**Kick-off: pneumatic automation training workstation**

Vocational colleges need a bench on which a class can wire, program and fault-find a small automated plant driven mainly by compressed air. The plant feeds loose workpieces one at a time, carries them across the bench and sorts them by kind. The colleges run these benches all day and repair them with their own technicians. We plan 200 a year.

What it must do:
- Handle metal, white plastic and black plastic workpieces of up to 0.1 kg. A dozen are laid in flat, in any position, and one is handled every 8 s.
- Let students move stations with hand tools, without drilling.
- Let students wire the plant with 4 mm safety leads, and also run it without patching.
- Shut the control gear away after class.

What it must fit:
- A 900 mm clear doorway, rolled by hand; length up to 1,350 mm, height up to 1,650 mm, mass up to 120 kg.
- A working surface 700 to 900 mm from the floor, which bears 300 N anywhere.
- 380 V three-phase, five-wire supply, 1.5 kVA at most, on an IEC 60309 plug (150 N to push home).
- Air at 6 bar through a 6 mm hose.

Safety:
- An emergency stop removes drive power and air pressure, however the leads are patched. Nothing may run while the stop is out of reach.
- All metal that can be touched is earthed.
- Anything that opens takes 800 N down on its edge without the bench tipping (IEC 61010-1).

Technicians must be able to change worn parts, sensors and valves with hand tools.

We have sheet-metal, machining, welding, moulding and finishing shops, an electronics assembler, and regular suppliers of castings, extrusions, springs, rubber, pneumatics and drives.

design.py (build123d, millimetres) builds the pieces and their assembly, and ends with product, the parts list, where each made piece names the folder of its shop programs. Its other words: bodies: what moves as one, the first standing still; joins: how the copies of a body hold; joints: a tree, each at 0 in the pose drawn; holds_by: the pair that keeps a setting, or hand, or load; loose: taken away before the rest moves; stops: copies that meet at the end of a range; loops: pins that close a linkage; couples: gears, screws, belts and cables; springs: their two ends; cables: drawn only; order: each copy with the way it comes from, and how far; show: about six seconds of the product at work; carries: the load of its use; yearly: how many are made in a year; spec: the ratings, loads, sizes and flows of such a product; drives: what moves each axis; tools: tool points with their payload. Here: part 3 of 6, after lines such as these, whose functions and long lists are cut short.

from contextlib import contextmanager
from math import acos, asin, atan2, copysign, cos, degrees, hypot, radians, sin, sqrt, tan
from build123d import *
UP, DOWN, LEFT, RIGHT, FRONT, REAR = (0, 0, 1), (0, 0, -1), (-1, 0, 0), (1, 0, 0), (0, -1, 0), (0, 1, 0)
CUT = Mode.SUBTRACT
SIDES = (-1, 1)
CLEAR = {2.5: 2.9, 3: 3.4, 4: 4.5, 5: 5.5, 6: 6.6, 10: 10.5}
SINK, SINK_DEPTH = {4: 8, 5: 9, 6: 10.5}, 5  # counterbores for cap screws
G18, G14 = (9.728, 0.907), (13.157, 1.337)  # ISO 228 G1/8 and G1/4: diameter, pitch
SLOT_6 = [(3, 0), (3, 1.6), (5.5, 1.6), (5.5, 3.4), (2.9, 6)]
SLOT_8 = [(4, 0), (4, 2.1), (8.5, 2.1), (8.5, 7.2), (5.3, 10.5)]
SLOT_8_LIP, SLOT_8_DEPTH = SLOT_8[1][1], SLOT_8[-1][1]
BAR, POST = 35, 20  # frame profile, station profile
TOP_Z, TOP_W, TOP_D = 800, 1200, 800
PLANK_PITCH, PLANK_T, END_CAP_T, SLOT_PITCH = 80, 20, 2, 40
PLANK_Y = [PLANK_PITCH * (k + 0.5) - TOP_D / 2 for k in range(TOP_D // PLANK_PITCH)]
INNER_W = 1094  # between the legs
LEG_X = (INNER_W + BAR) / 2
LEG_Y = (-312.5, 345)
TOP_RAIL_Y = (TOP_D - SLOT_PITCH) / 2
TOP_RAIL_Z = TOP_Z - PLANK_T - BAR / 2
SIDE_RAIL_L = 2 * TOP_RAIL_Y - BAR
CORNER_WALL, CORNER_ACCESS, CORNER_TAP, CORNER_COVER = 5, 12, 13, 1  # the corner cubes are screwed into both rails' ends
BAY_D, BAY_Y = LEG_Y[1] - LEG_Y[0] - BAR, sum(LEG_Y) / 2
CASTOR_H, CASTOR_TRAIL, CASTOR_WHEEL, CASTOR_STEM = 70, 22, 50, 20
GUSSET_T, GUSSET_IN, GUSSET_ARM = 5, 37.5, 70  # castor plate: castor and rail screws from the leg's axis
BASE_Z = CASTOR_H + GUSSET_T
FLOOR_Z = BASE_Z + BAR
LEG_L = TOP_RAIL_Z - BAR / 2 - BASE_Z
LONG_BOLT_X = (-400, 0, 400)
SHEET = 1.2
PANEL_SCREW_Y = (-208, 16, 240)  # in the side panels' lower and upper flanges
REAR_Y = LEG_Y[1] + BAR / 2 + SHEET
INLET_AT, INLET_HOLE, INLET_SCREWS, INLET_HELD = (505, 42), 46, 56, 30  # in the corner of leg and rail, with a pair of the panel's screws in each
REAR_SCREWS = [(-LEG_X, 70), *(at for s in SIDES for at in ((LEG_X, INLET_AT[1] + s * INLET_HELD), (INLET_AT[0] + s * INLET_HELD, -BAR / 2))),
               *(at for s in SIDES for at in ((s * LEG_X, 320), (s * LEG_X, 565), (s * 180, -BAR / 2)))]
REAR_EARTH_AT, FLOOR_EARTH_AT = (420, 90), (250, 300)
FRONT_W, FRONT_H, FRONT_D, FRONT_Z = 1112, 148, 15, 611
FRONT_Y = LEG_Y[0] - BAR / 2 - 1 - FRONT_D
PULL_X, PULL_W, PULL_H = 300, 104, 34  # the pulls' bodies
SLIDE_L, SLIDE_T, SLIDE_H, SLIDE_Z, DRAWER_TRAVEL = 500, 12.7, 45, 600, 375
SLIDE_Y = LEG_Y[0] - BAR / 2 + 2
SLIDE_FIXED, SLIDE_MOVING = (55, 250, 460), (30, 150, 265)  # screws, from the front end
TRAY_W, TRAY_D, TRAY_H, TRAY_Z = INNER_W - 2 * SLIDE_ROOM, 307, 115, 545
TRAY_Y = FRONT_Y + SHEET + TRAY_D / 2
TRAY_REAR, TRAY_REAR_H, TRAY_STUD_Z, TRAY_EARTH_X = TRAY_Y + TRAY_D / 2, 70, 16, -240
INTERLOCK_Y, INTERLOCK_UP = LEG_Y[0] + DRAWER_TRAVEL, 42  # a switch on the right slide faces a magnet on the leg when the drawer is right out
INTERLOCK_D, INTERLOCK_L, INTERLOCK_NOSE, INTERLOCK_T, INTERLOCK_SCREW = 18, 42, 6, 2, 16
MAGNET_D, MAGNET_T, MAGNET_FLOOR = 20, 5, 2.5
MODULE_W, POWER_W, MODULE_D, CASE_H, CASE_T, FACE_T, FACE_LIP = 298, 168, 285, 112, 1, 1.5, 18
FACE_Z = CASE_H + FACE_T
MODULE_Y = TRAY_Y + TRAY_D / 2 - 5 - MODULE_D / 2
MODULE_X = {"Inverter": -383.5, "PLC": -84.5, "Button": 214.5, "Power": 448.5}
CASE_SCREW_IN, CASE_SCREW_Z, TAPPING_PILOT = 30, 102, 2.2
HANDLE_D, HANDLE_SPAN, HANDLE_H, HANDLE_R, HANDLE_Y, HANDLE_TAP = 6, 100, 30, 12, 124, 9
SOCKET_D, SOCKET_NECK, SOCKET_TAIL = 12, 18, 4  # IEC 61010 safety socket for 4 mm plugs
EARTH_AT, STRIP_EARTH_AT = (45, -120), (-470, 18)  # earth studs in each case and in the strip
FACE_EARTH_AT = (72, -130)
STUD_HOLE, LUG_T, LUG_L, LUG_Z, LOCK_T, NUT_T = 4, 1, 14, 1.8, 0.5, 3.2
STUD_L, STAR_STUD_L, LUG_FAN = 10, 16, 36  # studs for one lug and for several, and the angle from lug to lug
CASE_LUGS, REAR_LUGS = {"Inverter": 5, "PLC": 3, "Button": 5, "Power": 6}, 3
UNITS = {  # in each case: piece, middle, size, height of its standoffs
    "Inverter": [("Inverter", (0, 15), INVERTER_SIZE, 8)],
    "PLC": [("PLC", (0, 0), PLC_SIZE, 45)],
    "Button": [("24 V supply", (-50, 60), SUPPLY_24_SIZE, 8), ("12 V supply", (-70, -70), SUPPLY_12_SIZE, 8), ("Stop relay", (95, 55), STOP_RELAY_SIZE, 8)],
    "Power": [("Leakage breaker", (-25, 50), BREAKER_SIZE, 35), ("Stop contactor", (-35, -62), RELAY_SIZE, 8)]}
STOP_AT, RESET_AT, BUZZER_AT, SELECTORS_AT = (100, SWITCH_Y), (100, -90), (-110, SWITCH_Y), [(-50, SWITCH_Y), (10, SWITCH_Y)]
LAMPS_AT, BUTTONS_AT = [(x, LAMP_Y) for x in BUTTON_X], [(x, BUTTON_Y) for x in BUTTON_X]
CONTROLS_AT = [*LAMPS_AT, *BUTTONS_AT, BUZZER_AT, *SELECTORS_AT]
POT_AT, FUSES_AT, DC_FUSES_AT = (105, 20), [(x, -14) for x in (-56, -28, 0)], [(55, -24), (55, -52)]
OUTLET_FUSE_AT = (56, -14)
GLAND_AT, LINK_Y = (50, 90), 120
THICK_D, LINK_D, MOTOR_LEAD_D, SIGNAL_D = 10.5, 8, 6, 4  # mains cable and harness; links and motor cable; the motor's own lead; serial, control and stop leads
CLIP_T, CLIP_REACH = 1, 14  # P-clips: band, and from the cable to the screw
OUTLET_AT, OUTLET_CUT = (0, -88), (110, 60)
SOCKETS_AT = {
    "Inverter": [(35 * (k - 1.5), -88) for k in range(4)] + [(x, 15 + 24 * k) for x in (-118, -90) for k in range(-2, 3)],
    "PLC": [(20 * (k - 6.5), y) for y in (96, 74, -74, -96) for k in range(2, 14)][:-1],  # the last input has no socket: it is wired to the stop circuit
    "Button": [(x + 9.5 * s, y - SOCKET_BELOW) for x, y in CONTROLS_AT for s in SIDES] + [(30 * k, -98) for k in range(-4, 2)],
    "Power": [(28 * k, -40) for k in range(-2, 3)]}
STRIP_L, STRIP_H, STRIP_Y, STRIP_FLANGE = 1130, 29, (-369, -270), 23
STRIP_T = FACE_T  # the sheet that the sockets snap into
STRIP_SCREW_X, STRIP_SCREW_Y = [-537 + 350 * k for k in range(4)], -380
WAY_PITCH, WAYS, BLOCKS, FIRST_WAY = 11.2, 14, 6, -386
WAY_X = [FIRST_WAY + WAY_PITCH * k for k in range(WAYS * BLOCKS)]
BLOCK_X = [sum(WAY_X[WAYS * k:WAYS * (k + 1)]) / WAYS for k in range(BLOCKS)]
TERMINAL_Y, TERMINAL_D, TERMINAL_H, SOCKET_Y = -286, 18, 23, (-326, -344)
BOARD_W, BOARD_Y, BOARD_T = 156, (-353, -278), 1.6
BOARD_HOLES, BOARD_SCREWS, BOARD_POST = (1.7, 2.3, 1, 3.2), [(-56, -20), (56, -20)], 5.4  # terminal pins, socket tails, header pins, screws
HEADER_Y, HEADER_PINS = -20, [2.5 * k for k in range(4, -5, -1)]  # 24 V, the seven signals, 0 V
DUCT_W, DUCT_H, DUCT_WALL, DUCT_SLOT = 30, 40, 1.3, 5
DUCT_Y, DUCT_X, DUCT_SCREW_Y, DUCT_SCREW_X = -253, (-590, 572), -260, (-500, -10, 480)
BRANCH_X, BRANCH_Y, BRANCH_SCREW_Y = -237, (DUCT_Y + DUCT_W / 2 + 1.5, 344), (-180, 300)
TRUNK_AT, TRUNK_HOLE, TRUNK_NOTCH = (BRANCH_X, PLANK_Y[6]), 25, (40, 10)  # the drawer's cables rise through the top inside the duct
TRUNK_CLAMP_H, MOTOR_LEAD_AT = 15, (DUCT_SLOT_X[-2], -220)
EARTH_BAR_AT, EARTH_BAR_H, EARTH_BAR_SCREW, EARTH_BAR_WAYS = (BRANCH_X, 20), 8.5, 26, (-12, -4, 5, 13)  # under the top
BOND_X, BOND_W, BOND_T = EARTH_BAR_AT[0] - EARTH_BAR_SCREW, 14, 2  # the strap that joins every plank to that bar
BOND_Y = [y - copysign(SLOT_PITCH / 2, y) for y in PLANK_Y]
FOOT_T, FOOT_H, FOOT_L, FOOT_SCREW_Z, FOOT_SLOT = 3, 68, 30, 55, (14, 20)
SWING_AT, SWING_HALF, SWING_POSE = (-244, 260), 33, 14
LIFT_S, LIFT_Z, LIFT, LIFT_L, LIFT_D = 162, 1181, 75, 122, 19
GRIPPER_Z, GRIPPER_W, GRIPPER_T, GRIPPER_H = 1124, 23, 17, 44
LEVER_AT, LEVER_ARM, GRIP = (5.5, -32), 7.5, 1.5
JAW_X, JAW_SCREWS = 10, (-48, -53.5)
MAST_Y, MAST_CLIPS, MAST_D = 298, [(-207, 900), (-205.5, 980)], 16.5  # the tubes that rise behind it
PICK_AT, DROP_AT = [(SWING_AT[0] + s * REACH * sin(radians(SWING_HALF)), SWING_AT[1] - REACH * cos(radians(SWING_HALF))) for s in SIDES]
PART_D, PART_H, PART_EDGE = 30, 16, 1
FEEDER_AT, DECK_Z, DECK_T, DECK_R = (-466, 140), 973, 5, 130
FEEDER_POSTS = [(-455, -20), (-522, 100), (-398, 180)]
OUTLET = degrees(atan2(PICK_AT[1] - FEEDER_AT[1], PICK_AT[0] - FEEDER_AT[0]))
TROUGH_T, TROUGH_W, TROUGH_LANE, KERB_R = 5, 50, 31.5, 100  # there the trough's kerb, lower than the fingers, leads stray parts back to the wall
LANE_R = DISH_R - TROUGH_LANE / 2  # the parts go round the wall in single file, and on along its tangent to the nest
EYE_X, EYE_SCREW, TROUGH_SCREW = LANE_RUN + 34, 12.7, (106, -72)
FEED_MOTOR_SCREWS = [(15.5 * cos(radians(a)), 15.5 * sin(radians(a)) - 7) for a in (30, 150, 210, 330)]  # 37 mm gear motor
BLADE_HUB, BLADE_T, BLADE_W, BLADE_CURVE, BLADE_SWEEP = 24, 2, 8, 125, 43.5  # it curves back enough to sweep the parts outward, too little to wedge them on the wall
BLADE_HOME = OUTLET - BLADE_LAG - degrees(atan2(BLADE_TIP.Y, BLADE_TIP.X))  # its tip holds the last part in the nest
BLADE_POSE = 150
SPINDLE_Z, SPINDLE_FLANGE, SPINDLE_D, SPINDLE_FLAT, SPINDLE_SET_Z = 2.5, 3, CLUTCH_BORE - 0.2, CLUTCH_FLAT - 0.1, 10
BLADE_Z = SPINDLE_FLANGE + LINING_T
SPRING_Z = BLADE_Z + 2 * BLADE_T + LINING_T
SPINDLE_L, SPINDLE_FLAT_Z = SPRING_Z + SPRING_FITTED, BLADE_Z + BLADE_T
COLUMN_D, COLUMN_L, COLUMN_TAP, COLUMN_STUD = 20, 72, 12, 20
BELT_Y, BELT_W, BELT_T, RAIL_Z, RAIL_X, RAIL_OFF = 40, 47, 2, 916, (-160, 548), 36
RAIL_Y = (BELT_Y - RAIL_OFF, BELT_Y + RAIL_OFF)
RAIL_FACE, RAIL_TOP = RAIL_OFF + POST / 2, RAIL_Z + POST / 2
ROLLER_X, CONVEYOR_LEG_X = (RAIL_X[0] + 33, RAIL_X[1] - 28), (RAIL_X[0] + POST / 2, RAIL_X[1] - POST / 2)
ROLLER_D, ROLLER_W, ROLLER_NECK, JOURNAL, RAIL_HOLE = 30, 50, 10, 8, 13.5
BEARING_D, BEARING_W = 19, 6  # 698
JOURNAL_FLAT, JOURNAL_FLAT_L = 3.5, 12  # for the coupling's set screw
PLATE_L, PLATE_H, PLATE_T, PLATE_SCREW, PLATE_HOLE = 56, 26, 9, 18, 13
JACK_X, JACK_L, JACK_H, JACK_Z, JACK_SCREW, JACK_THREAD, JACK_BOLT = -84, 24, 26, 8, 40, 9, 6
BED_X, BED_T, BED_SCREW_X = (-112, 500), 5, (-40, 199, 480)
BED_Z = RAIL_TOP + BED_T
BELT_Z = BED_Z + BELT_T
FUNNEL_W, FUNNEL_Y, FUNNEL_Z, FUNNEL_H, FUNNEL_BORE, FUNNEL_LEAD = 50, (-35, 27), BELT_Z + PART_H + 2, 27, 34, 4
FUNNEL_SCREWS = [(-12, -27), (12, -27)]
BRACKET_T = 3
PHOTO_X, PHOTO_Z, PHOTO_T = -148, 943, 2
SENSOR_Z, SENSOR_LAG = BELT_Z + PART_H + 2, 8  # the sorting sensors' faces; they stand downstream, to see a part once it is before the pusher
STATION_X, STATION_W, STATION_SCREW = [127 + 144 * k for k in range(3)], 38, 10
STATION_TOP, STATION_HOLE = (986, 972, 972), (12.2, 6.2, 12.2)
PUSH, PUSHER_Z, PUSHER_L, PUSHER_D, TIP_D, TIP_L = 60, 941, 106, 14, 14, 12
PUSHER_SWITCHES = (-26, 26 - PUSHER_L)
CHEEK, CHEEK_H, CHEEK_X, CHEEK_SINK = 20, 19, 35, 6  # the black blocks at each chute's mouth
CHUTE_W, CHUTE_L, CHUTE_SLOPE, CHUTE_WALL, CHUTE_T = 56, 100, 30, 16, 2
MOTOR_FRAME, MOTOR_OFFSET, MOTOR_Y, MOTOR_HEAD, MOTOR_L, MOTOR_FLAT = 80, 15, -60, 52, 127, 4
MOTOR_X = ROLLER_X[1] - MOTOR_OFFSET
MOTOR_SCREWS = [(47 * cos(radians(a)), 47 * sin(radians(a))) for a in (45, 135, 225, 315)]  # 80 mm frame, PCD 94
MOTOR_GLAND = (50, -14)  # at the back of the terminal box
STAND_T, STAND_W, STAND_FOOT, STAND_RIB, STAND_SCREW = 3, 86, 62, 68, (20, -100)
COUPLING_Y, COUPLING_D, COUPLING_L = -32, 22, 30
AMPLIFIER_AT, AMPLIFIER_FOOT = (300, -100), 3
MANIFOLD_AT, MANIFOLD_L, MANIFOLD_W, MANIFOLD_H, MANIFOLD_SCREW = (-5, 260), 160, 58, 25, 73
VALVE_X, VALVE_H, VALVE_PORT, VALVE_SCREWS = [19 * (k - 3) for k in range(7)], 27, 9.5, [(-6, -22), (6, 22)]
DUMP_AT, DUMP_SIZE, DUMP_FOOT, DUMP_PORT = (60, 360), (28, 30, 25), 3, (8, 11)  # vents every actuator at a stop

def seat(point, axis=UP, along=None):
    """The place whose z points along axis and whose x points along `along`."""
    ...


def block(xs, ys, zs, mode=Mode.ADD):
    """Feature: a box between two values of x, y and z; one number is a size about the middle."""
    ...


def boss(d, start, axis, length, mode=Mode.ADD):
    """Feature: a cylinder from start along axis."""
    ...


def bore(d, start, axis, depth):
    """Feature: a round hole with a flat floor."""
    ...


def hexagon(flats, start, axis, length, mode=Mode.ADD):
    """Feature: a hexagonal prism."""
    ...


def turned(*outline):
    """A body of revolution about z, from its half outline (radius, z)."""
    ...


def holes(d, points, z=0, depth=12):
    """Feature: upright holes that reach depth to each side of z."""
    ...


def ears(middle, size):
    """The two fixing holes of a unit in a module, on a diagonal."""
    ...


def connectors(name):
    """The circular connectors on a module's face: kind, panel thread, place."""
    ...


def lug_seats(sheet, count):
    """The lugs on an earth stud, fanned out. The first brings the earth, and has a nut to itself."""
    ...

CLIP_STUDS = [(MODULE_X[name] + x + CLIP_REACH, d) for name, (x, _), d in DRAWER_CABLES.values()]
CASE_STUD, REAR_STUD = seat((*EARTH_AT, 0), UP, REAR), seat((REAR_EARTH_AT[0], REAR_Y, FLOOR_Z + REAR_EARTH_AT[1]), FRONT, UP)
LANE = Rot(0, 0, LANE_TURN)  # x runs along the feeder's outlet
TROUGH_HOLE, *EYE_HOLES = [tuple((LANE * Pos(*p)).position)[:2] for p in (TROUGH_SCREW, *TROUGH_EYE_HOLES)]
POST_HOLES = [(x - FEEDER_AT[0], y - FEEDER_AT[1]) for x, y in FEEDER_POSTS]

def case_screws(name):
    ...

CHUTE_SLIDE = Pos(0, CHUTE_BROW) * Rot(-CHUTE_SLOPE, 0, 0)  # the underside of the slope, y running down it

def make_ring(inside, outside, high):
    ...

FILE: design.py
def make_gripper_jaw():
    with BuildPart() as jaw:
        block((2.4, JAW_X), 10, (-42.5, -37))
        block((3.5, JAW_X), 5, (-56, -42))
        block((LEVER_AT[0] - 1.53, LEVER_AT[0] + 1.53), 10, (-41.4, -37), CUT)
        for z in JAW_SCREWS:
            bore(2.5, (JAW_X, 0, z), LEFT, 7)
    return jaw.part


def make_buffer():  # its cap ends the swing when pushed home; it is drawn so, though it springs out 5 when free
    return turned((0, 0), (3.3, 0), (3.3, 5), (4, 5), (4, 48), (2.5, 48), (2.5, 52), (0, 52))


def make_barrel_sensor(d, length, tail):
    """Its face lies on z = 0; the lead leaves at the upper end."""
    r = d / 2
    return turned((0, 0), (r - 0.6, 0), (r - 0.6, 3), (r, 3), (r, length - tail), (r - 0.8, length - tail), (r - 0.8, length - 4), (2, length - 3), (2, length), (0, length))


def make_pick_sensor():
    with BuildPart() as sensor:
        block(20, 31, (0, 11))
        chamfer(sensor.edges().filter_by(Axis.Z), 1)
        bore(6, (-10, 0, 5.5), RIGHT, 0.6)
        holes(3.2, [(0, s * EYE_SCREW) for s in SIDES])
    return sensor.part


def make_amplifier():
    with BuildPart() as amplifier:
        block((22, 46), (-22, 42), (0, 32))
        chamfer(amplifier.faces().sort_by(Axis.Z)[-1].edges(), 2)
        block((-9, 24), 18, (0, AMPLIFIER_FOOT))
        holes(CLEAR[5], [(0, 0)])
    return amplifier.part


def make_manifold():
    with BuildPart() as manifold:
        block(MANIFOLD_L, MANIFOLD_W, (0, MANIFOLD_H))
        chamfer(manifold.edges().filter_by(Axis.X), 1)
        holes(CLEAR[5], [(s * MANIFOLD_SCREW, 0) for s in SIDES], depth=30)
        for y, port in ((-15, -15), (15, 15)):
            bore(G18[0], (MANIFOLD_L / 2, y, 11), LEFT, 8)
            bore(7, (MANIFOLD_L / 2, y, 11), LEFT, MANIFOLD_L - 15)
            for x in VALVE_X:
                bore(4, (x, port, MANIFOLD_H), DOWN, 13)
        for x in VALVE_X:
            for dx, y in VALVE_SCREWS:
                bore(3, (x + dx, y, MANIFOLD_H), DOWN, 10)
    return manifold.part


def make_valve():
    with BuildPart() as valve:
        block(18, 60, (0, VALVE_H))
        chamfer(valve.edges().filter_by(Axis.Y), 0.6)
        for s in SIDES:
            bore(G18[0], (0, s * VALVE_PORT, VALVE_H), DOWN, 8)
            bore(4, (0, s * VALVE_PORT, VALVE_H), DOWN, 15)
            bore(4, (0, s * 15, 0), UP, 11)
        bore(7, (0, -26, 12), REAR, 52)  # the spool's bore
        holes(3.3, VALVE_SCREWS, depth=30)
    return valve.part


def make_valve_coil():
    with BuildPart() as coil:
        block(17.4, (30, 68), (1, VALVE_H - 1))
        chamfer(coil.edges().filter_by(Axis.X), 0.8)
        block(16, (43, 67), (VALVE_H - 1, 50))
        boss(12, (0, 68, 13), REAR, 4)
        boss(9, (0, 67, 40), REAR, 6)
    return coil.part


def make_dump_valve():
    (w, d, h), (port_y, port_z) = DUMP_SIZE, DUMP_PORT
    with BuildPart() as valve:
        block(w, d, (0, h))
        block(w, SLOT_PITCH + 14, (0, DUMP_FOOT))
        for s in SIDES:
            bore(G18[0], (w / 2, s * port_y, port_z), LEFT, 8)
            bore(4, (w / 2, s * port_y, port_z), LEFT, w / 2)
        bore(G18[0], (0, 0, h), DOWN, 8)  # exhaust
        bore(4, (0, 0, h), DOWN, h - port_z)
        bore(7, (0, -12, port_z), REAR, 24)  # the poppet's chamber
        holes(CLEAR[5], [(0, s * SLOT_PITCH / 2) for s in SIDES])
    return valve.part


def make_dump_coil():
    with BuildPart() as coil:
        block((-DUMP_SIZE[0] / 2 - 38, -DUMP_SIZE[0] / 2), 22, (1, DUMP_SIZE[2]))
        chamfer(coil.edges().filter_by(Axis.X), 0.8)
        block((-50, -26), 16, (DUMP_SIZE[2], 42))  # its plug
    return coil.part


def make_regulator_body():
    with BuildPart() as body:
        block(40, 40, 40)
        chamfer(body.edges().filter_by(Axis.Z), 4)
        boss(30, (0, 0, 20), UP, 12)
        for s in SIDES:
            bore(G14[0], (20 * s, 0, 0), (-s, 0, 0), 10)
        bore(G18[0], (0, -20, 0), REAR, 9)
        bore(6, (-20, 0, 0), RIGHT, 40)
        bore(10, (0, 0, 32), DOWN, 16)
        bore(32, (0, 0, -20), UP, 9)
        bore(6, (0, 0, 0), DOWN, 20)
    return body.part


def make_regulator_knob():
    with BuildPart() as knob:
        add(turned((0, 20), (5, 20), (5, 32), (14, 32), (13.8, 45), (13.3, 46), (13, 73), (11, 75), (0, 75)))  # the M30 x 1.5 nut passes over it
        with Locations((0, 0, 63)), PolarLocations(14, 12):
            Cylinder(1.5, 26, mode=CUT)
    return knob.part


def make_regulator_bowl():
    return turned((0, -98), (4, -98), (4, -86), (12, -82), (17, -72), (17, -20), (16, -20), (16, -12), (14, -12), (14, -71), (11, -80), (0, -83))


def make_gauge():
    with BuildPart() as gauge:
        add(turned((0, -8), (G18[0] / 2, -8), (G18[0] / 2, 0), (6, 0), (6, 5), (20, 5), (21, 24), (19, 24), (19, 22), (0, 22)))
        hexagon(12, (0, 0, 0), UP, 5)
        with Locations((0, 0, 22)), PolarLocations(16, 11, -45, 270, endpoint=True):
            Box(4, 0.6, 0.8, mode=CUT)
        block(1, (-3, 14), (22, 23))
    return gauge.part


def make_cable_tie(inside):
    with BuildPart() as tie:
        add(make_ring(inside, inside + 2, 2.5))
        block((inside / 2 + 0.5, inside / 2 + 4.5), 4.5, (-1, 3.5))
    return tie.part


def make_hose_clip():
    stand_off = MAST_Y - SWING_AT[1] - POST - BRACKET_T - 2
    with BuildPart() as clip:
        add(make_ring(MAST_D, MAST_D + 2, 4))
        block(15, (-stand_off, -MAST_D / 2 - 0.3), (-8, 12))
    return clip.part


# ---------------------------------------------------------------- bought: motors

def make_feed_motor():
    with BuildPart() as motor:
        boss(37, (0, -7, 0), DOWN, 26.5)
        boss(34.5, (0, -7, -26.5), DOWN, 31)
        boss(10, (0, -7, -57.5), DOWN, 3)
        boss(12, (0, 0, 0), UP, 6)
        for s in SIDES:
            block((s * 12, s * 13), (-9, -5), (-63, -57))  # terminals
        bore(6.1, (0, 0, 6), DOWN, 14)
        for point in FEED_MOTOR_SCREWS:
            bore(3, (*point, 0), DOWN, 4)
    return motor.part


def make_feed_motor_shaft():
    with BuildPart() as shaft:
        boss(6, (0, 0, -7.9), UP, 28.9)
        block(6, (-3, -2.5), (9, 21), CUT)
    return shaft.part


def make_star_knob():
    with BuildPart() as knob:
        add(turned((0, -10), (2.5, -10), (2.5, 0), (8, 0), (8, 7), (13.5, 9), (13.5, 14), (11, 16), (0, 16)))
        with Locations((0, 0, 12)), PolarLocations(15.5, 6):
            Cylinder(4, 10, mode=CUT)
    return knob.part


def make_belt_motor():
    """The gearhead's face lies on z = 0, the motor runs to +z."""
    with BuildPart() as motor:
        block(MOTOR_FRAME, MOTOR_FRAME, (0, MOTOR_HEAD))
        fillet(motor.edges().filter_by(Axis.Z), 6)
        with BuildSketch(Plane.XY.offset(MOTOR_HEAD - 10)):
            Rectangle(90, 90)
            RectangleRounded(MOTOR_FRAME - 1, MOTOR_FRAME - 1, 6, mode=CUT)
        extrude(amount=0.8, mode=CUT)  # joint of gearhead and motor
        r = MOTOR_FRAME / 2 - 0.2
        add(turned((0, MOTOR_HEAD), (r, MOTOR_HEAD), (r, MOTOR_L - 12), (r - 0.6, MOTOR_L - 11.5), (r, MOTOR_L - 11), (r, MOTOR_L - 3), (r - 3, MOTOR_L), (22, MOTOR_L), (21, MOTOR_L - 1), (0, MOTOR_L - 1)))
        with Locations((0, 0, MOTOR_L - 0.6)):
            add(make_ring(2 * r - 14, 2 * r - 12, 1), mode=CUT)  # seam of the end cover
        boss(34, (MOTOR_OFFSET, 0, 0), DOWN, 2)
        bore(10.1, (MOTOR_OFFSET, 0, -2), UP, 30)
        holes(CLEAR[5], MOTOR_SCREWS, depth=MOTOR_HEAD + 1)
    return motor.part


def make_terminal_box():
    with BuildPart() as box:
        block((30, 72), 54, (MOTOR_HEAD + 10, MOTOR_L - 14))
        fillet(box.edges().filter_by(Axis.X), 4)
        chamfer(box.faces().sort_by(Axis.X)[-1].edges(), 3)
        bore(MOTOR_FRAME - 0.4, (0, 0, 0), UP, MOTOR_L)
        boss(14, (*MOTOR_GLAND, MOTOR_HEAD + 10), DOWN, 6)
        for s in SIDES:
            bore(6, (72, s * 19, (MOTOR_HEAD + MOTOR_L) / 2 - 2 + s * 17), LEFT, 2)
    return box.part


def make_rating_plate():
    with BuildPart() as plate:
        with BuildSketch(Plane.XZ.rotated((0, 0, 70))):
            with Locations((MOTOR_FRAME / 2 - 0.2, MOTOR_L - 58)):
                Rectangle(0.4, 44, align=Align.MIN)
        revolve(axis=Axis.Z, revolution_arc=26)
    return plate.part


def make_belt_motor_shaft():
    with BuildPart() as shaft:
        boss(10, (0, 0, 27.9), DOWN, 27.9 + COUPLING_Y - MOTOR_Y - 1)
        block(10, (MOTOR_FLAT, 6), (-30, -8), CUT)
    return shaft.part


def make_coupling():
    with BuildPart() as coupling:
        boss(COUPLING_D, (0, 0, -COUPLING_L / 2), UP, COUPLING_L)
        chamfer(coupling.edges().filter_by(GeomType.CIRCLE), 0.5)
        bore(10, (0, 0, 0), UP, COUPLING_L)
        bore(JOURNAL, (0, 0, 0), DOWN, COUPLING_L)
        for s in SIDES:
            bore(4, (0, 0, 9 * s), REAR, COUPLING_D)
            block((-s * 7, s * 12), COUPLING_D, (s * 1, s * 1.8), CUT)
    return coupling.part


def make_belt():  # stretched 0.3 %; its lace is left out
    with BuildPart() as belt:
        with BuildSketch(Plane.XZ):
            SlotCenterToCenter(ROLLER_X[1] - ROLLER_X[0], ROLLER_D + 2 * BELT_T)
            SlotCenterToCenter(ROLLER_X[1] - ROLLER_X[0], ROLLER_D, mode=CUT)
        extrude(amount=BELT_W / 2, both=True)
    return belt.part


# ---------------------------------------------------------------- where each copy goes, and in what order

places, bodies, joins, order, cables = {}, {"frame": []}, [], [], []
now = {"origin": Location(), "body": "frame", "steps": order}
# Set screws, jack screws, the feeder column's stud and the screws of the arm and the gripper go in with medium thread locker.
FASTENERS = {"ISO4762": "Cap screw", "ISO7380": "Button screw", "ISO10642": "Countersunk screw", "ISO4026": "Set screw"}
screws_used, FRONT_OUT, REAR_OUT = {}, (0, -800, 0), (0, 800, 0)


@contextmanager
def station(origin=Location(), body=None):
    """What follows is placed from this origin, on this body."""
    before = dict(now)
    now.update(origin=now["origin"] * origin, body=body or now["body"])
    yield
    now.update(before)


@contextmanager
def aside(name, way, travel, then=()):
    """What follows is built on the bench first, and then goes in as one."""
    outer, now["steps"] = now["steps"], []
    yield
    order.append({"group": name, "steps": now["steps"]})
    now["steps"] = outer
    step(["@" + name], way, travel, then)


def spot(*point):
    return [round(v, 3) for v in (now["origin"] * Pos(*point)).position]


def heading(way):
    return [round(v, 6) for v in (now["origin"] * Pos(*way)).position - now["origin"].position]


def place(piece, where=(0, 0, 0), body=None):
    places.setdefault(piece, []).append(now["origin"] * (where if isinstance(where, Location) else Pos(*where)))
    name = f"{piece}-{len(places[piece])}"
    bodies.setdefault(body or now["body"], []).append(name)
    return name


def step(names, way=UP, travel=60, then=(), **more):
    """They come from way; `then` lists the further moves of their way out."""
    moves = {"path": [heading(Vector(way) * travel), *map(heading, then)]} if then else {"from": heading(way), "travel": travel}
    now["steps"].append({"put": names, **moves, **more})
    return names


def put(piece, wheres=(0, 0, 0), way=UP, travel=60, body=None, then=()):
    return step([place(piece, where, body) for where in (wheres if isinstance(wheres, list) else [wheres])], way, travel, then)


def tied(names):
    """Bands that are wrapped round in place."""
    now["steps"].append({"put": names, "in_place": "tied"})
    return names


def join(kind, these, those):
    """Each of these to the one of those, or pair by pair."""
    joins.extend([a, b, kind] for a, b in zip(these, those * len(these) if len(those) == 1 else those))


def screw(standard, d, length, points, axis=UP, body=None, then=()):
    """Screws whose heads bear at points and face along axis."""
    piece = f"{FASTENERS[standard]} M{d}x{length}"
    screws_used[piece] = (standard, d, length)
    return put(piece, [seat(p, axis) for p in points], axis, length + 2, body, then)


def hammer_nuts(points, axis=UP, along=RIGHT, kind="Hammer nut M5", then=()):
    """Nuts dropped into a slot at points on the profile's face, and turned a quarter."""
    lip = (SLOT_6 if kind.endswith("M5") else SLOT_8)[1][1]
    for point in points:
        nut = place(kind, seat(Vector(point) - Vector(axis) * lip, axis, along))
        step([nut], axis, 12, then, turn={"at": spot(*point), "axis": heading(axis), "angle": 90})


def lifted(points, axis, by):
    return [tuple(Vector(p) + Vector(axis) * by) for p in points]

@contextmanager
def bolted(points, thick, length, axis=UP, along=RIGHT, standard="ISO4762", then=()):
    """What follows is clamped to a slot 6 by M5 screws."""
    hammer_nuts(points, axis, along, then=then)
    yield
    screw(standard, 5, length, lifted(points, axis, thick), axis, then=then)


def stand_on_top(piece, x, y, ways, reach=(17,), half=POST / 2, along=RIGHT):
    """A profile that stands on the top, with a foot bracket toward each of ways."""
    put(piece, seat((x, y, TOP_Z), UP, along))
    for way in ways:
        face = Vector(x, y, TOP_Z) + Vector(way) * half
        on_top, on_post = [tuple(face + Vector(way) * reach[0])], [tuple(face + Vector(0, 0, FOOT_SCREW_Z))]
        with bolted(on_top, FOOT_T, 8), bolted(on_post, FOOT_T, 8, way, UP):
            put("Foot bracket", seat(face, UP, way), UP, 20)


def earth_stud(where, sheet, host, lugs=1):
    """A stud clinched into the sheet, with a lug for each earth wire; a second nut holds all but the first."""
    with station(where):
        join("press", put("Earth stud" if lugs == 1 else "Earth star stud", way=DOWN, travel=STAR_STUD_L + 2), host)
        for k, lug in enumerate(lug_seats(sheet, lugs)):
            put("Earth lug M4", lug, UP, STAR_STUD_L)
            if k in (0, lugs - 1):
                put("Toothed nut M4", lug * Pos(0, 0, LUG_T), UP, STAR_STUD_L)


def fit_frame():
    corners = [(s, y) for s in SIDES for y in LEG_Y]
    put("Leg", [(s * LEG_X, y, BASE_Z) for s, y in corners])
    low = BASE_Z + BAR / 2
    put("Bottom long rail", [seat((-INNER_W / 2, y, low), RIGHT) for y in LEG_Y], DOWN)
    put("Bottom side rail", [seat((s * LEG_X, BAY_Y - BAY_D / 2, low), REAR) for s in SIDES], DOWN)
    sunk = BAR / 2 - SLOT_8_DEPTH
    for s in SIDES:
        screw("ISO4762", 6, 40, [(s * (LEG_X + sunk), y, low) for y in LEG_Y], (s, 0, 0))
    for k, (s, y) in enumerate(corners):
        inward = 1 if y < 0 else -1
        long_nut, side_nut = (s * (LEG_X - GUSSET_ARM), y, BASE_Z), (s * LEG_X, y + inward * GUSSET_ARM, BASE_Z)
        hammer_nuts([long_nut], DOWN, RIGHT, "Hammer nut M6")
        hammer_nuts([side_nut], DOWN, REAR, "Hammer nut M6")
        put("Castor plate", Pos(s * LEG_X, y, CASTOR_H) * Rot(0, 0, {(-1, 1): 0, (1, 1): 90, (1, -1): 180, (-1, -1): 270}[s, inward]), DOWN)
        screw("ISO4762", 6, 12, lifted([long_nut, side_nut], DOWN, GUSSET_T), DOWN)
        screw("ISO4762", 6, 16, [(s * LEG_X, y, CASTOR_H)], DOWN)
        with station(Pos(s * (LEG_X - GUSSET_IN), y + inward * GUSSET_IN, CASTOR_H) * Rot(0, 0, 180)):
            axle = (CASTOR_TRAIL, 0, CASTOR_WHEEL / 2 - CASTOR_H)
            step([place("Castor head"), place("Castor fork", body=f"fork {k + 1}"), place("Castor wheel", seat(axle, REAR), f"wheel {k + 1}")], DOWN, 30)
            put("Lock nut M10", (0, 0, GUSSET_T), UP, CASTOR_STEM)
            joints.append({"name": f"swivel {k + 1}", "type": "hinge", "on": "frame", "moves": f"fork {k + 1}", "at": spot(0, 0, -5), "axis": UP})
            joints.append({"name": f"castor {k + 1}", "type": "hinge", "on": f"fork {k + 1}", "moves": f"wheel {k + 1}", "at": spot(*axle), "axis": REAR})

    floor_screws = [(s * LEG_X, y, FLOOR_Z) for s in SIDES for y in PANEL_SCREW_Y]
    hammer_nuts(floor_screws, UP, REAR, "Hammer nut M6")
    with aside("floor", UP, 700):
        floor = put("Floor panel", (0, BAY_Y, FLOOR_Z))
        earth_stud(seat((*FLOOR_EARTH_AT, FLOOR_Z), UP, REAR), SHEET, floor)
    put("Top side rail", [seat((s * LEG_X, -SIDE_RAIL_L / 2, TOP_RAIL_Z), REAR, LEFT) for s in SIDES])
    screw("ISO4762", 6, 40, [(s * LEG_X, y, TOP_RAIL_Z + sunk) for s, y in corners])

    def corner_screw(middle, way, cap):
        screw("ISO4762", 6, 16, lifted([middle], way, CORNER_WALL - BAR / 2), way, then=[Vector(way) * BAR])
        return seat(*lifted([middle], way, BAR / 2), way), way, cap

    for k, s in enumerate(SIDES):
        middles = [(u * LEG_X, s * TOP_RAIL_Y, TOP_RAIL_Z) for u in SIDES]
        with aside(f"top rail {k + 1}", (0, s, 0), 40):
            put("Top long rail", seat((-INNER_W / 2, s * TOP_RAIL_Y, TOP_RAIL_Z), RIGHT))
            caps = [put("Corner cap", Pos(*middle) * Rot(0, 0, {(-1, -1): 0, (1, -1): 90, (1, 1): 180, (-1, 1): 270}[u, s]), (u, 0, 0), 20) for u, middle in zip(SIDES, middles)]
            mouths = [corner_screw(middle, (u, 0, 0), cap) for u, middle, cap in zip(SIDES, middles, caps)]
        mouths += [corner_screw(middle, (0, s, 0), cap) for middle, cap in zip(middles, caps)]
        for where, way, cap in mouths:
            join("press", put("Corner cover", where, way, 10), cap)


def fit_top():
    under = TOP_Z - PLANK_T
    for y in PLANK_Y:
        edge = y in (PLANK_Y[0], PLANK_Y[-1])
        nuts = [(x, TOP_RAIL_Y * y / abs(y), under) for x in LONG_BOLT_X] if edge else [(s * LEG_X, y + SLOT_PITCH / 2, under) for s in SIDES]
        with aside(f"plank at {y:.0f}", UP, 40):
            plank = put("Cable plank" if y == TRUNK_AT[1] else "Plank", seat((END_CAP_T - TOP_W / 2, y, TOP_Z - PLANK_T / 2), RIGHT))
            hammer_nuts(nuts, DOWN, kind="Sprung nut M5")  # set to a gauge, where their springs keep them
            for s in SIDES:
                join("press", put("Plank cap", seat((s * (TOP_W / 2 - END_CAP_T), y, TOP_Z - PLANK_T / 2), (s, 0, 0)), (s, 0, 0), 20), plank)
        screw("ISO4762", 5, 30, lifted(nuts, DOWN, BAR - SLOT_8_DEPTH), DOWN, then=[(0, 0, -20)])
    ends, below = [(EARTH_BAR_AT[0] + s * EARTH_BAR_SCREW, EARTH_BAR_AT[1], under) for s in SIDES], [(0, 0, -40), REAR_OUT]
    others = [(BOND_X, y, under) for y in BOND_Y if y != EARTH_BAR_AT[1]]
    with bolted(ends, LOCK_T + BOND_T + EARTH_BAR_H, 16, DOWN, then=below):
        with bolted(others, LOCK_T + BOND_T, 8, DOWN, then=below):
            put("Lock washer M5", [seat(p, DOWN) for p in ends + others], DOWN, 10, then=below)  # their teeth cut through each plank's anodising
            put("Bonding strap", (BOND_X, 0, under - LOCK_T - BOND_T), DOWN, 20, then=below)
        put("Earth bar", seat((*EARTH_BAR_AT, under - LOCK_T - BOND_T), DOWN), DOWN, 20, then=below)


def fit_sides():
    for s, panel in zip(SIDES, ("Left panel", "Right panel")):
        upper, inward = [(s * INNER_W / 2, y, TOP_RAIL_Z) for y in PANEL_SCREW_Y], (-s, 0, 0)
        through_bay = [(-s * 80, 0, -80), FRONT_OUT]
        hammer_nuts(upper, inward, REAR, "Hammer nut M6", through_bay)
        toe = {"at": [s * (INNER_W / 2 + 2), BAY_Y, FLOOR_Z + SHEET], "axis": (0, -s, 0), "angle": 30}  # it comes through the bay leaning, and is stood up
        step([place(panel, (s * LEG_X, BAY_Y, FLOOR_Z + SHEET))], inward, 100, [FRONT_OUT], turn=toe)
        screw("ISO7380", 6, 8, lifted(upper, inward, SHEET), inward, then=through_bay)
        lower = [(s * LEG_X, y, FLOOR_Z + 2 * SHEET) for y in PANEL_SCREW_Y]
        put("Lock washer M6", lower, UP, 12, then=[(-s * 80, 0, 0)])  # their teeth earth the panel to the bottom rail
        screw("ISO7380", 6, 10, lifted(lower, UP, LOCK_T), then=[(-s * 80, 0, 0)])
        put("Slide rail", seat((s * LEG_X, BAY_Y - BAY_D / 2, SLIDE_Z), REAR), (-s, 0, 0))
    for y, way in zip(LEG_Y, (FRONT, REAR)):
        screw("ISO4762", 6, 40, [(s * LEG_X, y + way[1] * (BAR / 2 - SLOT_8_DEPTH), SLIDE_Z) for s in SIDES], way)

    low = BASE_Z + BAR / 2
    for k, (s, y) in enumerate((s, y) for s in SIDES for y in LEG_Y):
        for way in ((FRONT, (s, 0, 0)) if y < 0 else ((s, 0, 0),)):  # the rear panel covers the rear slots
            face = Vector(s * LEG_X, y, BASE_Z + LEG_L / 2) + Vector(way) * (BAR / 2)
            join("snap", put("Leg strip", seat(face, UP, (way[1], -way[0], 0)), way, 10), [f"Leg-{k + 1}"])
    for s, y, z, host in ((-1, -TOP_RAIL_Y, TOP_RAIL_Z, "Top long rail-1"), (1, TOP_RAIL_Y, TOP_RAIL_Z, "Top long rail-2"), (-1, LEG_Y[0], low, "Bottom long rail-1")):
        join("snap", put("Long strip", seat((0, y + s * BAR / 2, z), RIGHT, (0, 0, -s)), (0, s, 0), 10), [host])
    for k, s in enumerate(SIDES):
        for y, z, host in ((0, TOP_RAIL_Z, "Top"), (BAY_Y, low, "Bottom")):
            join("snap", put(f"{host} side strip", seat((s * (LEG_X + BAR / 2), y, z), REAR, (0, 0, s)), (s, 0, 0), 10), [f"{host} side rail-{k + 1}"])


def fit_rear():
    points = [(x, REAR_Y - SHEET, FLOOR_Z + z) for x, z in REAR_SCREWS]
    for point in points:
        hammer_nuts([point], REAR, UP if point[2] > FLOOR_Z else RIGHT, "Hammer nut M6")
    with aside("rear", REAR, 100):
        rear = put("Rear panel", (0, LEG_Y[1], FLOOR_Z))
        earth_stud(REAR_STUD, SHEET, rear, REAR_LUGS)
        with station(seat((INLET_AT[0], REAR_Y, FLOOR_Z + INLET_AT[1]), REAR)):
            put("Mains inlet")
            flange = [(u * INLET_SCREWS / 2, v * INLET_SCREWS / 2, 3) for u in SIDES for v in SIDES]
            screw("ISO7380", 4, 10, flange)
            put("Lock nut M4", [seat(p, DOWN) for p in lifted(flange, DOWN, 3 + SHEET)], DOWN, 8)
    heads = lifted(points, REAR, SHEET)
    put("Lock washer M6", [seat(p, REAR) for p in heads[:3]], REAR, 12)  # their teeth and the serrated nuts earth both legs and the rail to the panel
    screw("ISO7380", 6, 10, lifted(heads[:3], REAR, LOCK_T) + heads[3:], REAR)


def module_origin(name):
    return Pos(MODULE_X[name], MODULE_Y, TRAY_Z + SHEET)


def socket_colour(name, k):
    """Red and black for supplies and phases, yellow for earth and the PLC's outputs, green for the other signals."""
    first = {"Power": ["Red"] * 3 + ["Black", "Yellow"], "Inverter": ["Red"] * 3 + ["Yellow"], "PLC": ["Yellow"] * 24,
             "Button": ["Green"] * 2 * len(CONTROLS_AT) + ["Red", "Black"] * 3}[name]
    return f"{first[k] if k < len(first) else 'Green'} socket"


def fit_module(name):
    def device(piece, points, nut="Ring nut M16", high=4):
        put(piece, [(*p, FACE_Z) for p in points], UP, 55)
        put(nut, [(*p, CASE_H - high) for p in points], DOWN, 55)

    with station(module_origin(name)), aside(f"{name} module", UP, TRAY_REAR_H, [(0, 320, 0), (0, 0, -100), (0, 450, 0)]):
        case = put(f"{name} case")
        earth_stud(CASE_STUD, CASE_T, case, CASE_LUGS[name])
        for piece, middle, size, high in UNITS[name]:
            join("press", put(f"Standoff M4x{high}", [(*p, 0) for p in ears(middle, size)], DOWN, high + 5), case)
            put(piece, (*middle, high), UP, 130)
            screw("ISO7380", 4, 8, [(*p, high + 2) for p in ears(middle, size)])
        with aside(f"{name} lid", UP, 70):
            face = put(f"{name} face")
            earth_stud(seat((*FACE_EARTH_AT, FACE_Z), DOWN, REAR), FACE_T, face)
            join("snap", step([place(socket_colour(name, k), (*p, FACE_Z)) for k, p in enumerate(SOCKETS_AT[name])], UP, 30), face)
            for use, d, point in connectors(name):
                device(f"{use} socket", [point], *{16: ("Ring nut M16", 4), 20: ("Gland nut", 6), 30: ("Ring nut M30", 7)}[d])
            if name == "Power":
                device("Cable gland", [GLAND_AT], "Gland nut", 6)
                device("Fuse holder", FUSES_AT)
                device("Outlet fuse holder", [OUTLET_FUSE_AT])
                join("snap", put("Outlet", (*OUTLET_AT, FACE_Z), UP, 30), face)
            else:
                put("Module handle", [(0, s * HANDLE_Y, FACE_Z) for s in SIDES])
                under = [(u * HANDLE_SPAN / 2, v * HANDLE_Y, CASE_H) for u in SIDES for v in SIDES]
                put("Lock washer M3", [seat(p, DOWN) for p in under], DOWN, 10)  # their teeth earth the handles to the face
                screw("ISO7380", 3, 8, lifted(under, DOWN, LOCK_T), DOWN)
            if name == "Inverter":
                device("Speed knob", [POT_AT])
            if name == "Button":
                for k, colour in enumerate(("Yellow", "Green", "Red")):
                    device(f"{colour} lamp", LAMPS_AT[k::3])
                    device(f"{colour} button", BUTTONS_AT[k::3])
                device("Selector", SELECTORS_AT)
                device("Buzzer", [BUZZER_AT])
                device("Reset button", [RESET_AT])
                device("24 V fuse holder", DC_FUSES_AT)
                step([place("Stop button", (*STOP_AT, FACE_Z)), place("Stop button head", (*STOP_AT, FACE_Z))])
                put("Ring nut M22", (*STOP_AT, CASE_H - 6), DOWN)
        for s in SIDES:
            put("Tapping screw", [seat((x, s * MODULE_D / 2, CASE_SCREW_Z), (0, s, 0)) for x in case_screws(name)], (0, s, 0), 10)
    join("rests", case, ["Drawer tray-1"])


def fit_drawer():
    for s in SIDES:
        fixed = [(s * INNER_W / 2, SLIDE_Y + y, SLIDE_Z) for y in SLIDE_FIXED]
        hammer_nuts(fixed, (-s, 0, 0), REAR, "Hammer nut M4")
        where = Pos(s * INNER_W / 2, SLIDE_Y, SLIDE_Z) * Rot(0, 90 + 90 * s, 0)
        step([place("Slide outer", where), place("Slide inner", where, "drawer")], (-s, 0, 0), 30)
        screw("ISO7380", 4, 8, lifted(fixed, (-s, 0, 0), 1.2), (-s, 0, 0), then=[(-s * 60, 0, 0)])
    on_leg = [(INNER_W / 2, LEG_Y[0], SLIDE_Z + INTERLOCK_UP)]
    hammer_nuts(on_leg, LEFT, UP, "Hammer nut M4")
    put("Interlock magnet", seat(*on_leg, LEFT), LEFT, 30)
    screw("ISO7380", 4, 8, lifted(on_leg, LEFT, MAGNET_FLOOR), LEFT, then=[(-60, 0, 0)])
    with station(body="drawer"):
        with aside("drawer box", FRONT, TRAY_D + 80):
            tray = put("Drawer tray", (0, TRAY_Y, TRAY_Z))
            front = put("Drawer front", seat((0, FRONT_Y, FRONT_Z), REAR), FRONT)
            join("weld", front, tray)  # spot welds through the lap
            join("snap", put("Drawer pull", [seat((s * PULL_X, FRONT_Y, FRONT_Z), FRONT) for s in SIDES], FRONT, 25), front)
            studs = [(x, TRAY_REAR - SHEET, TRAY_Z + TRAY_STUD_Z) for x, _ in CLIP_STUDS]
            join("press", put("Clip stud", [seat(p, REAR) for p in studs], FRONT, 12), tray)
            earth_stud(seat((TRAY_EARTH_X, *studs[0][1:]), REAR, DOWN), SHEET, tray)
        for s in SIDES:
            screw("ISO7380", 4, 6, [(s * (TRAY_W / 2 - SHEET), SLIDE_Y + y, SLIDE_Z) for y in SLIDE_MOVING], (-s, 0, 0), then=[(0, 0, 40), REAR_OUT])
        for name in MODULE_X:
            fit_module(name)
        for name in MODULE_X:
            for use, _, point in connectors(name):
                put(f"{use} plug", module_origin(name) * Pos(*point, FACE_Z), UP, 15)
        for point, (_, d) in zip(lifted(studs, REAR, SHEET), CLIP_STUDS):
            put(f"Cable clip {d:g}", seat(point, REAR), REAR, 15)
        put("Lock nut M4", [seat(p, REAR) for p in lifted(studs, REAR, SHEET + 2 * CLIP_T)], REAR, 10)


INTERLOCK = seat((TRAY_W / 2, INTERLOCK_Y, SLIDE_Z), LEFT, FRONT)  # on the right slide's tabs; y is up, z points inward


def fit_interlock():
    with station(INTERLOCK, "drawer"):
        with aside("interlock", UP, 40, [(-800, 0, 0)]):
            put("Interlock plate")
            put("Interlock switch", (0, INTERLOCK_UP, -INTERLOCK_NOSE), UP, 20)
            put("Sensor nut M18", (0, INTERLOCK_UP, INTERLOCK_T), UP, INTERLOCK_L)
            put("Sensor nut M18", seat((0, INTERLOCK_UP, 0), DOWN), DOWN, 10)
        screw("ISO7380", 4, 6, [(s * INTERLOCK_SCREW, 0, INTERLOCK_T) for s in SIDES], then=[(-800, 0, 0)])


def fit_strip():
    with station(Pos(0, 0, TOP_Z)):
        feet, under = [(x, STRIP_SCREW_Y, 0) for x in STRIP_SCREW_X], STRIP_H - SOCKET_NECK - BOARD_T
        with bolted(feet, STRIP_T + 1, 8):
            with aside("terminal strip", UP, 50):
                housing = put("Strip housing")
                earth_stud(seat((STRIP_EARTH_AT[0], STRIP_Y[1], STRIP_EARTH_AT[1]), FRONT, RIGHT), STRIP_T, housing)
                join("press", put("Board standoff", [(x + u, TERMINAL_Y + v, STRIP_H) for x in BLOCK_X for u, v in BOARD_SCREWS], UP, 25), housing)
                sockets = put("Green socket", [(x, SOCKET_Y[k % 2], STRIP_H) for k, x in enumerate(WAY_X)], UP, 30)
                join("snap", sockets, housing)
                for k, x in enumerate(BLOCK_X):
                    with station(Pos(x, TERMINAL_Y, under)):
                        terminals = put("Terminal block", (0, 0, STRIP_H - under), UP, 30)
                        join("snap", terminals, housing)
                        board = put("Strip board" if k < BLOCKS - 1 else "Motor board", way=DOWN, travel=30)
                        screw("ISO7380", 3, 8, [(*p, 0) for p in BOARD_SCREWS], DOWN)
                        join("solder", terminals + sockets[k * WAYS:(k + 1) * WAYS], board)
                        if k < BLOCKS - 1:
                            join("solder", put("Board header", (0, HEADER_Y, 0), DOWN, 10), board)
                            put("Board plug", (0, HEADER_Y, 0), LEFT, 10, then=[(0, 0, -20)])
            put("Washer M5", lifted(feet, UP, STRIP_T), UP, 10)
        with bolted([(x, DUCT_SCREW_Y, 0) for x in DUCT_SCREW_X], DUCT_WALL, 6, standard="ISO7380"):
            main = put("Main duct", (0, DUCT_Y, 0))
        join("press", put("Cable bush", (*TRUNK_AT, 0), UP, 30), ["Cable plank-1"])
        with bolted([(BRANCH_X, y, 0) for y in BRANCH_SCREW_Y], DUCT_WALL, 6, standard="ISO7380"):
            branch = put("Branch duct", seat((BRANCH_X, 0, 0), UP, REAR))
        clip = (MOTOR_LEAD_AT[0] - CLIP_REACH, MOTOR_LEAD_AT[1], 0)
        with bolted([clip], 2 * CLIP_T + 1, 8):
            put(f"Cable clip {MOTOR_LEAD_D}", seat(clip, UP, LEFT), UP, 15)
            put("Washer M5", lifted([clip], UP, 2 * CLIP_T), UP, 10)
        below = [(0, 0, -40), REAR_OUT]
        with bolted([(TRUNK_AT[0], TRUNK_AT[1] + s * SLOT_PITCH / 2, -PLANK_T) for s in SIDES], TRUNK_CLAMP_H, 20, DOWN, then=below):
            put("Trunk clamp", (*TRUNK_AT, -PLANK_T), DOWN, 20, then=below)
        join("snap", put("Main duct lid", (sum(DUCT_X) / 2, DUCT_Y, DUCT_H), UP, 10), main)
        join("snap", put("Branch duct lid", seat((BRANCH_X, sum(BRANCH_Y) / 2, DUCT_H), UP, REAR), UP, 10), branch)


def pusher_origin(k):
    return seat((STATION_X[k], BELT_Y - RAIL_FACE - BRACKET_T, PUSHER_Z), REAR, LEFT)


def fit_conveyor():
    def rail(k):
        way = (FRONT, REAR)[k]
        for x in CONVEYOR_LEG_X:
            stand_on_top("Conveyor leg", x, RAIL_Y[k], [way], (FOOT_SLOT[0],))
        put("Conveyor rail", seat((RAIL_X[0], RAIL_Y[k], RAIL_Z), RIGHT), REAR, 50)
        end = [(CONVEYOR_LEG_X[1], RAIL_Y[k], RAIL_TOP)]
        put("Lock washer M5", end, UP, 10)  # its teeth earth the rail to the leg
        screw("ISO7380", 5, 30, lifted(end, UP, LOCK_T))

    rail(0)
    rollers = [put(piece, seat((x, BELT_Y, RAIL_Z), FRONT), REAR, 60, body)[0] for piece, x, body in zip(("Idler roller", "Drive roller"), ROLLER_X, ("idler", "drive roller"))]
    put("Belt", (sum(ROLLER_X) / 2, BELT_Y, RAIL_Z), REAR, 100)
    rail(1)
    put("Photo sensor bracket", (PHOTO_X, BELT_Y, RAIL_TOP), LEFT, 30)
    screw("ISO4762", 5, 30, [(CONVEYOR_LEG_X[0], y, RAIL_TOP + PHOTO_T) for y in RAIL_Y])
    front_screws = [(x, RAIL_Y[0], RAIL_TOP) for x in BED_SCREW_X]
    cheek_screws = [(x + s * CHEEK_X, RAIL_Y[1], RAIL_TOP) for x in STATION_X for s in SIDES]
    with bolted(cheek_screws, BED_T + CHUTE_T + CHEEK_H - CHEEK_SINK, 25):
        with bolted(front_screws, BED_T, 10, standard="ISO7380"):
            step([place("Belt bed", (0, BELT_Y, RAIL_TOP))], REAR, 100)
        put("Chute", [(x, RAIL_Y[1], BED_Z) for x in STATION_X])
        put("Chute cheek", lifted(cheek_screws, UP, BED_T + CHUTE_T))
    for way in (FRONT, REAR):
        face = BELT_Y + way[1] * RAIL_FACE
        for x, shaft, body in zip(ROLLER_X, rollers, ("idler", "drive roller")):
            with bolted([(x + s * PLATE_SCREW, face, RAIL_Z) for s in SIDES], PLATE_T, 14, way), aside(f"bearing at {x} {face:.0f}", way, 30):
                inward = (0, -way[1], 0)
                put("Bearing plate", seat((x, face, RAIL_Z), inward))
                put("Wave washer", seat((x, face + way[1] * BEARING_W, RAIL_Z), way), inward, 12)
                _, inner = step([place("Bearing outer ring", seat((x, face, RAIL_Z), way)), place("Bearing inner ring", seat((x, face, RAIL_Z), way), body)], inward, 12)
            join("press", [inner], [shaft])  # j6 seat against a shoulder, drawn at its nominal size
        bolts = [(JACK_X + s * JACK_BOLT, face, RAIL_Z) for s in SIDES]
        with bolted(bolts, *((PLATE_T + BRACKET_T + 1, 18) if way == FRONT else (PLATE_T, 14)), way):
            with aside(f"tensioner at {face:.0f}", way, 20):
                middle, head = face + way[1] * PLATE_T / 2, ROLLER_X[0] + PLATE_L / 2 + JACK_SCREW
                put("Tension block", seat((JACK_X, middle, RAIL_Z), FRONT))
                screw("ISO4762", 4, JACK_SCREW, [(head, middle, RAIL_Z + JACK_Z)], RIGHT)
            if way == FRONT:
                put("Drop guide bracket", (DROP_AT[0], BELT_Y, RAIL_Z), FRONT, 60)
                put("Washer M5", [seat(p, FRONT) for p in lifted(bolts, FRONT, PLATE_T + BRACKET_T)], FRONT, 10)

    join("rests", put("Metal part", (DROP_AT[0], BELT_Y, BELT_Z)), ["Belt-1"])
    with station(Pos(STATION_X[2], RAIL_Y[1], BED_Z) * CHUTE_SLIDE):
        join("rests", put("Black part", (0, CHUTE_L - CHUTE_T - PART_D / 2, CHUTE_T), UP, 40), ["Chute-3"])
    with station(Pos(DROP_AT[0], BELT_Y, FUNNEL_Z)):
        put("Drop guide")
        screw("ISO4762", 4, 30, [(*p, FUNNEL_H - SINK_DEPTH) for p in FUNNEL_SCREWS])
        put("Lock nut M4", [seat((*p, -BRACKET_T), DOWN) for p in FUNNEL_SCREWS], DOWN, 6)
    with station(seat((PHOTO_X, BELT_Y, PHOTO_Z), LEFT)):
        put("Sensor nut M18", (0, 0, -5), DOWN, 3)
        put("Sensor nut M18", (0, 0, PHOTO_T), UP, 20)
        put("Drop sensor", (0, 0, -21), UP, 40)

    for k, (x, sensor, d) in enumerate(zip(STATION_X, ("Inductive", "Fibre", "Capacitive"), (12, 6, 12))):
        with bolted([(x + s * STATION_SCREW, BELT_Y - RAIL_FACE, RAIL_Z) for s in SIDES], BRACKET_T, 8, FRONT), aside(f"station {k + 1}", FRONT, 90):
            put(f"{sensor} bracket", (x, BELT_Y, RAIL_Z))
            with station(pusher_origin(k)):
                rod = f"pusher {k + 1}"
                tube, _ = step([place("Pusher cylinder"), place("Pusher rod", body=rod)], DOWN, 40)
                join("clamp", tied([place("Pusher switch", Pos(0, 0, z) * Rot(0, 0, 180)) for z in PUSHER_SWITCHES]), [tube])
                put("Thin nut M8x1", (0, 0, BRACKET_T), UP, 32)
                put("Thin nut M4", (0, 0, 16), UP, 16, rod)
                put("Pusher tip", (0, 0, 18), UP, 14, rod)
                put("Throttle", [seat((0, PUSHER_D / 2, z), REAR) for z in (-6, 6 - PUSHER_L)], REAR, 8)
            with station(Pos(x + SENSOR_LAG, BELT_Y)):
                put(f"{sensor} sensor", (0, 0, SENSOR_Z), UP, 45)
                put(f"Thin nut M{d}x{1 if d > 6 else 0.75}", (0, 0, STATION_TOP[k]), UP, 50)
                put(f"Thin nut M{d}x{1 if d > 6 else 0.75}", (0, 0, STATION_TOP[k] - BRACKET_T - d / 2), DOWN, 36)
    with bolted([(*AMPLIFIER_AT, TOP_Z)], AMPLIFIER_FOOT, 8):
        put("Fibre amplifier", (*AMPLIFIER_AT, TOP_Z), FRONT, 30)

    with station(seat((ROLLER_X[1], COUPLING_Y, RAIL_Z), FRONT), "drive roller"):
        put("Coupling", way=UP, travel=20)
    feet = [(MOTOR_X + s * STAND_SCREW[0], STAND_SCREW[1], TOP_Z) for s in SIDES]
    with bolted(feet, STAND_T + 1 + LOCK_T, 10):
        put("Motor stand", (MOTOR_X, MOTOR_Y, TOP_Z), FRONT)
        put("Washer M5", lifted(feet, UP, STAND_T), UP, 10)
        put("Lock washer M5", lifted(feet, UP, STAND_T + 1), UP, 10)
    with station(seat((MOTOR_X, MOTOR_Y, RAIL_Z), FRONT)):
        step([place("Belt motor"), place("Motor terminal box"), place("Motor rating plate"), place("Belt motor shaft", (MOTOR_OFFSET, 0, 0), "drive roller")], UP, 40)
        screw("ISO4762", 5, 65, [(*p, MOTOR_HEAD) for p in MOTOR_SCREWS])
        for piece, z in (("Lock washer M5", -STAND_T), ("Nut M5", -STAND_T - LOCK_T)):  # the teeth also earth the stand to the motor
            put(piece, [seat((*p, z), DOWN) for p in MOTOR_SCREWS], DOWN, 11)
    screw("ISO4026", 4, 6, [(ROLLER_X[1], COUPLING_Y + 9 * s, RAIL_Z + flat + 6) for s, flat in zip(SIDES, (MOTOR_FLAT, JOURNAL_FLAT))], UP, "drive roller")


def fit_feeder():
    for (x, y), way in zip(FEEDER_POSTS, (LEFT, LEFT, RIGHT)):
        stand_on_top("Feeder post", x, y, [way])
    facing = Rot(0, 0, OUTLET + 90)  # the set screw is reached through the outlet
    with station(Pos(*FEEDER_AT, DECK_Z)):
        with aside("feeder dish", UP, 80):
            deck = put("Feeder deck")
            join("weld", put("Dish wall", LANE), deck)  # TIG tacks outside
            step([place("Feeder motor", (0, 0, -DECK_T)), place("Feeder motor shaft", Pos(0, 0, -DECK_T) * facing, "spindle")], DOWN, 30)
            screw("ISO7380", 3, 8, [(*p, 0) for p in FEED_MOTOR_SCREWS])
            put("Trough", LANE)
            screw("ISO10642", 5, 16, [(*TROUGH_HOLE, TROUGH_T)])
            put("Nut M5", seat((*TROUGH_HOLE, -DECK_T), DOWN), DOWN, 10)
            put("Pick sensor", LANE * Pos(EYE_X, -LANE_R, TROUGH_T))
            screw("ISO4762", 3, 20, [(*p, TROUGH_T + 11) for p in EYE_HOLES])
        screw("ISO10642", 5, 16, [(*p, 0) for p in POST_HOLES])
        with station(Pos(0, 0, SPINDLE_Z) * facing, "spindle"):
            put("Feeder spindle", travel=20)
            screw("ISO4026", 4, 4, [(0, -6.5, SPINDLE_SET_Z)], FRONT)
            put("Friction washer", (0, 0, SPINDLE_FLANGE), UP, 45)
            put("Feeder blade", Pos(0, 0, BLADE_Z) * facing.inverse() * Rot(0, 0, BLADE_HOME - BLADE_POSE), UP, 45, "blade")
            put("Friction washer", (0, 0, BLADE_Z + BLADE_T), UP, 45)
            put("Clutch plate", (0, 0, SPRING_Z - BLADE_T), UP, 45)
            put("Clutch spring", (0, 0, SPRING_Z), UP, 45)
            put("Column stud", (0, 0, SPINDLE_L + COLUMN_STUD / 2), UP, 15)
            put("Feeder column", (0, 0, SPINDLE_L), UP, 15)  # screwed home on the spindle, it sets the spring
            put("Feeder knob", (0, 0, SPINDLE_L + COLUMN_L), UP, 15)
    put("White part", (*PICK_AT, DECK_Z), body="part")


ARM = Pos(*SWING_AT) * Rot(0, 0, SWING_POSE - 90)  # x runs out along the arm
GRIPPER = ARM * Pos(LIFT_S, 0, GRIPPER_Z)
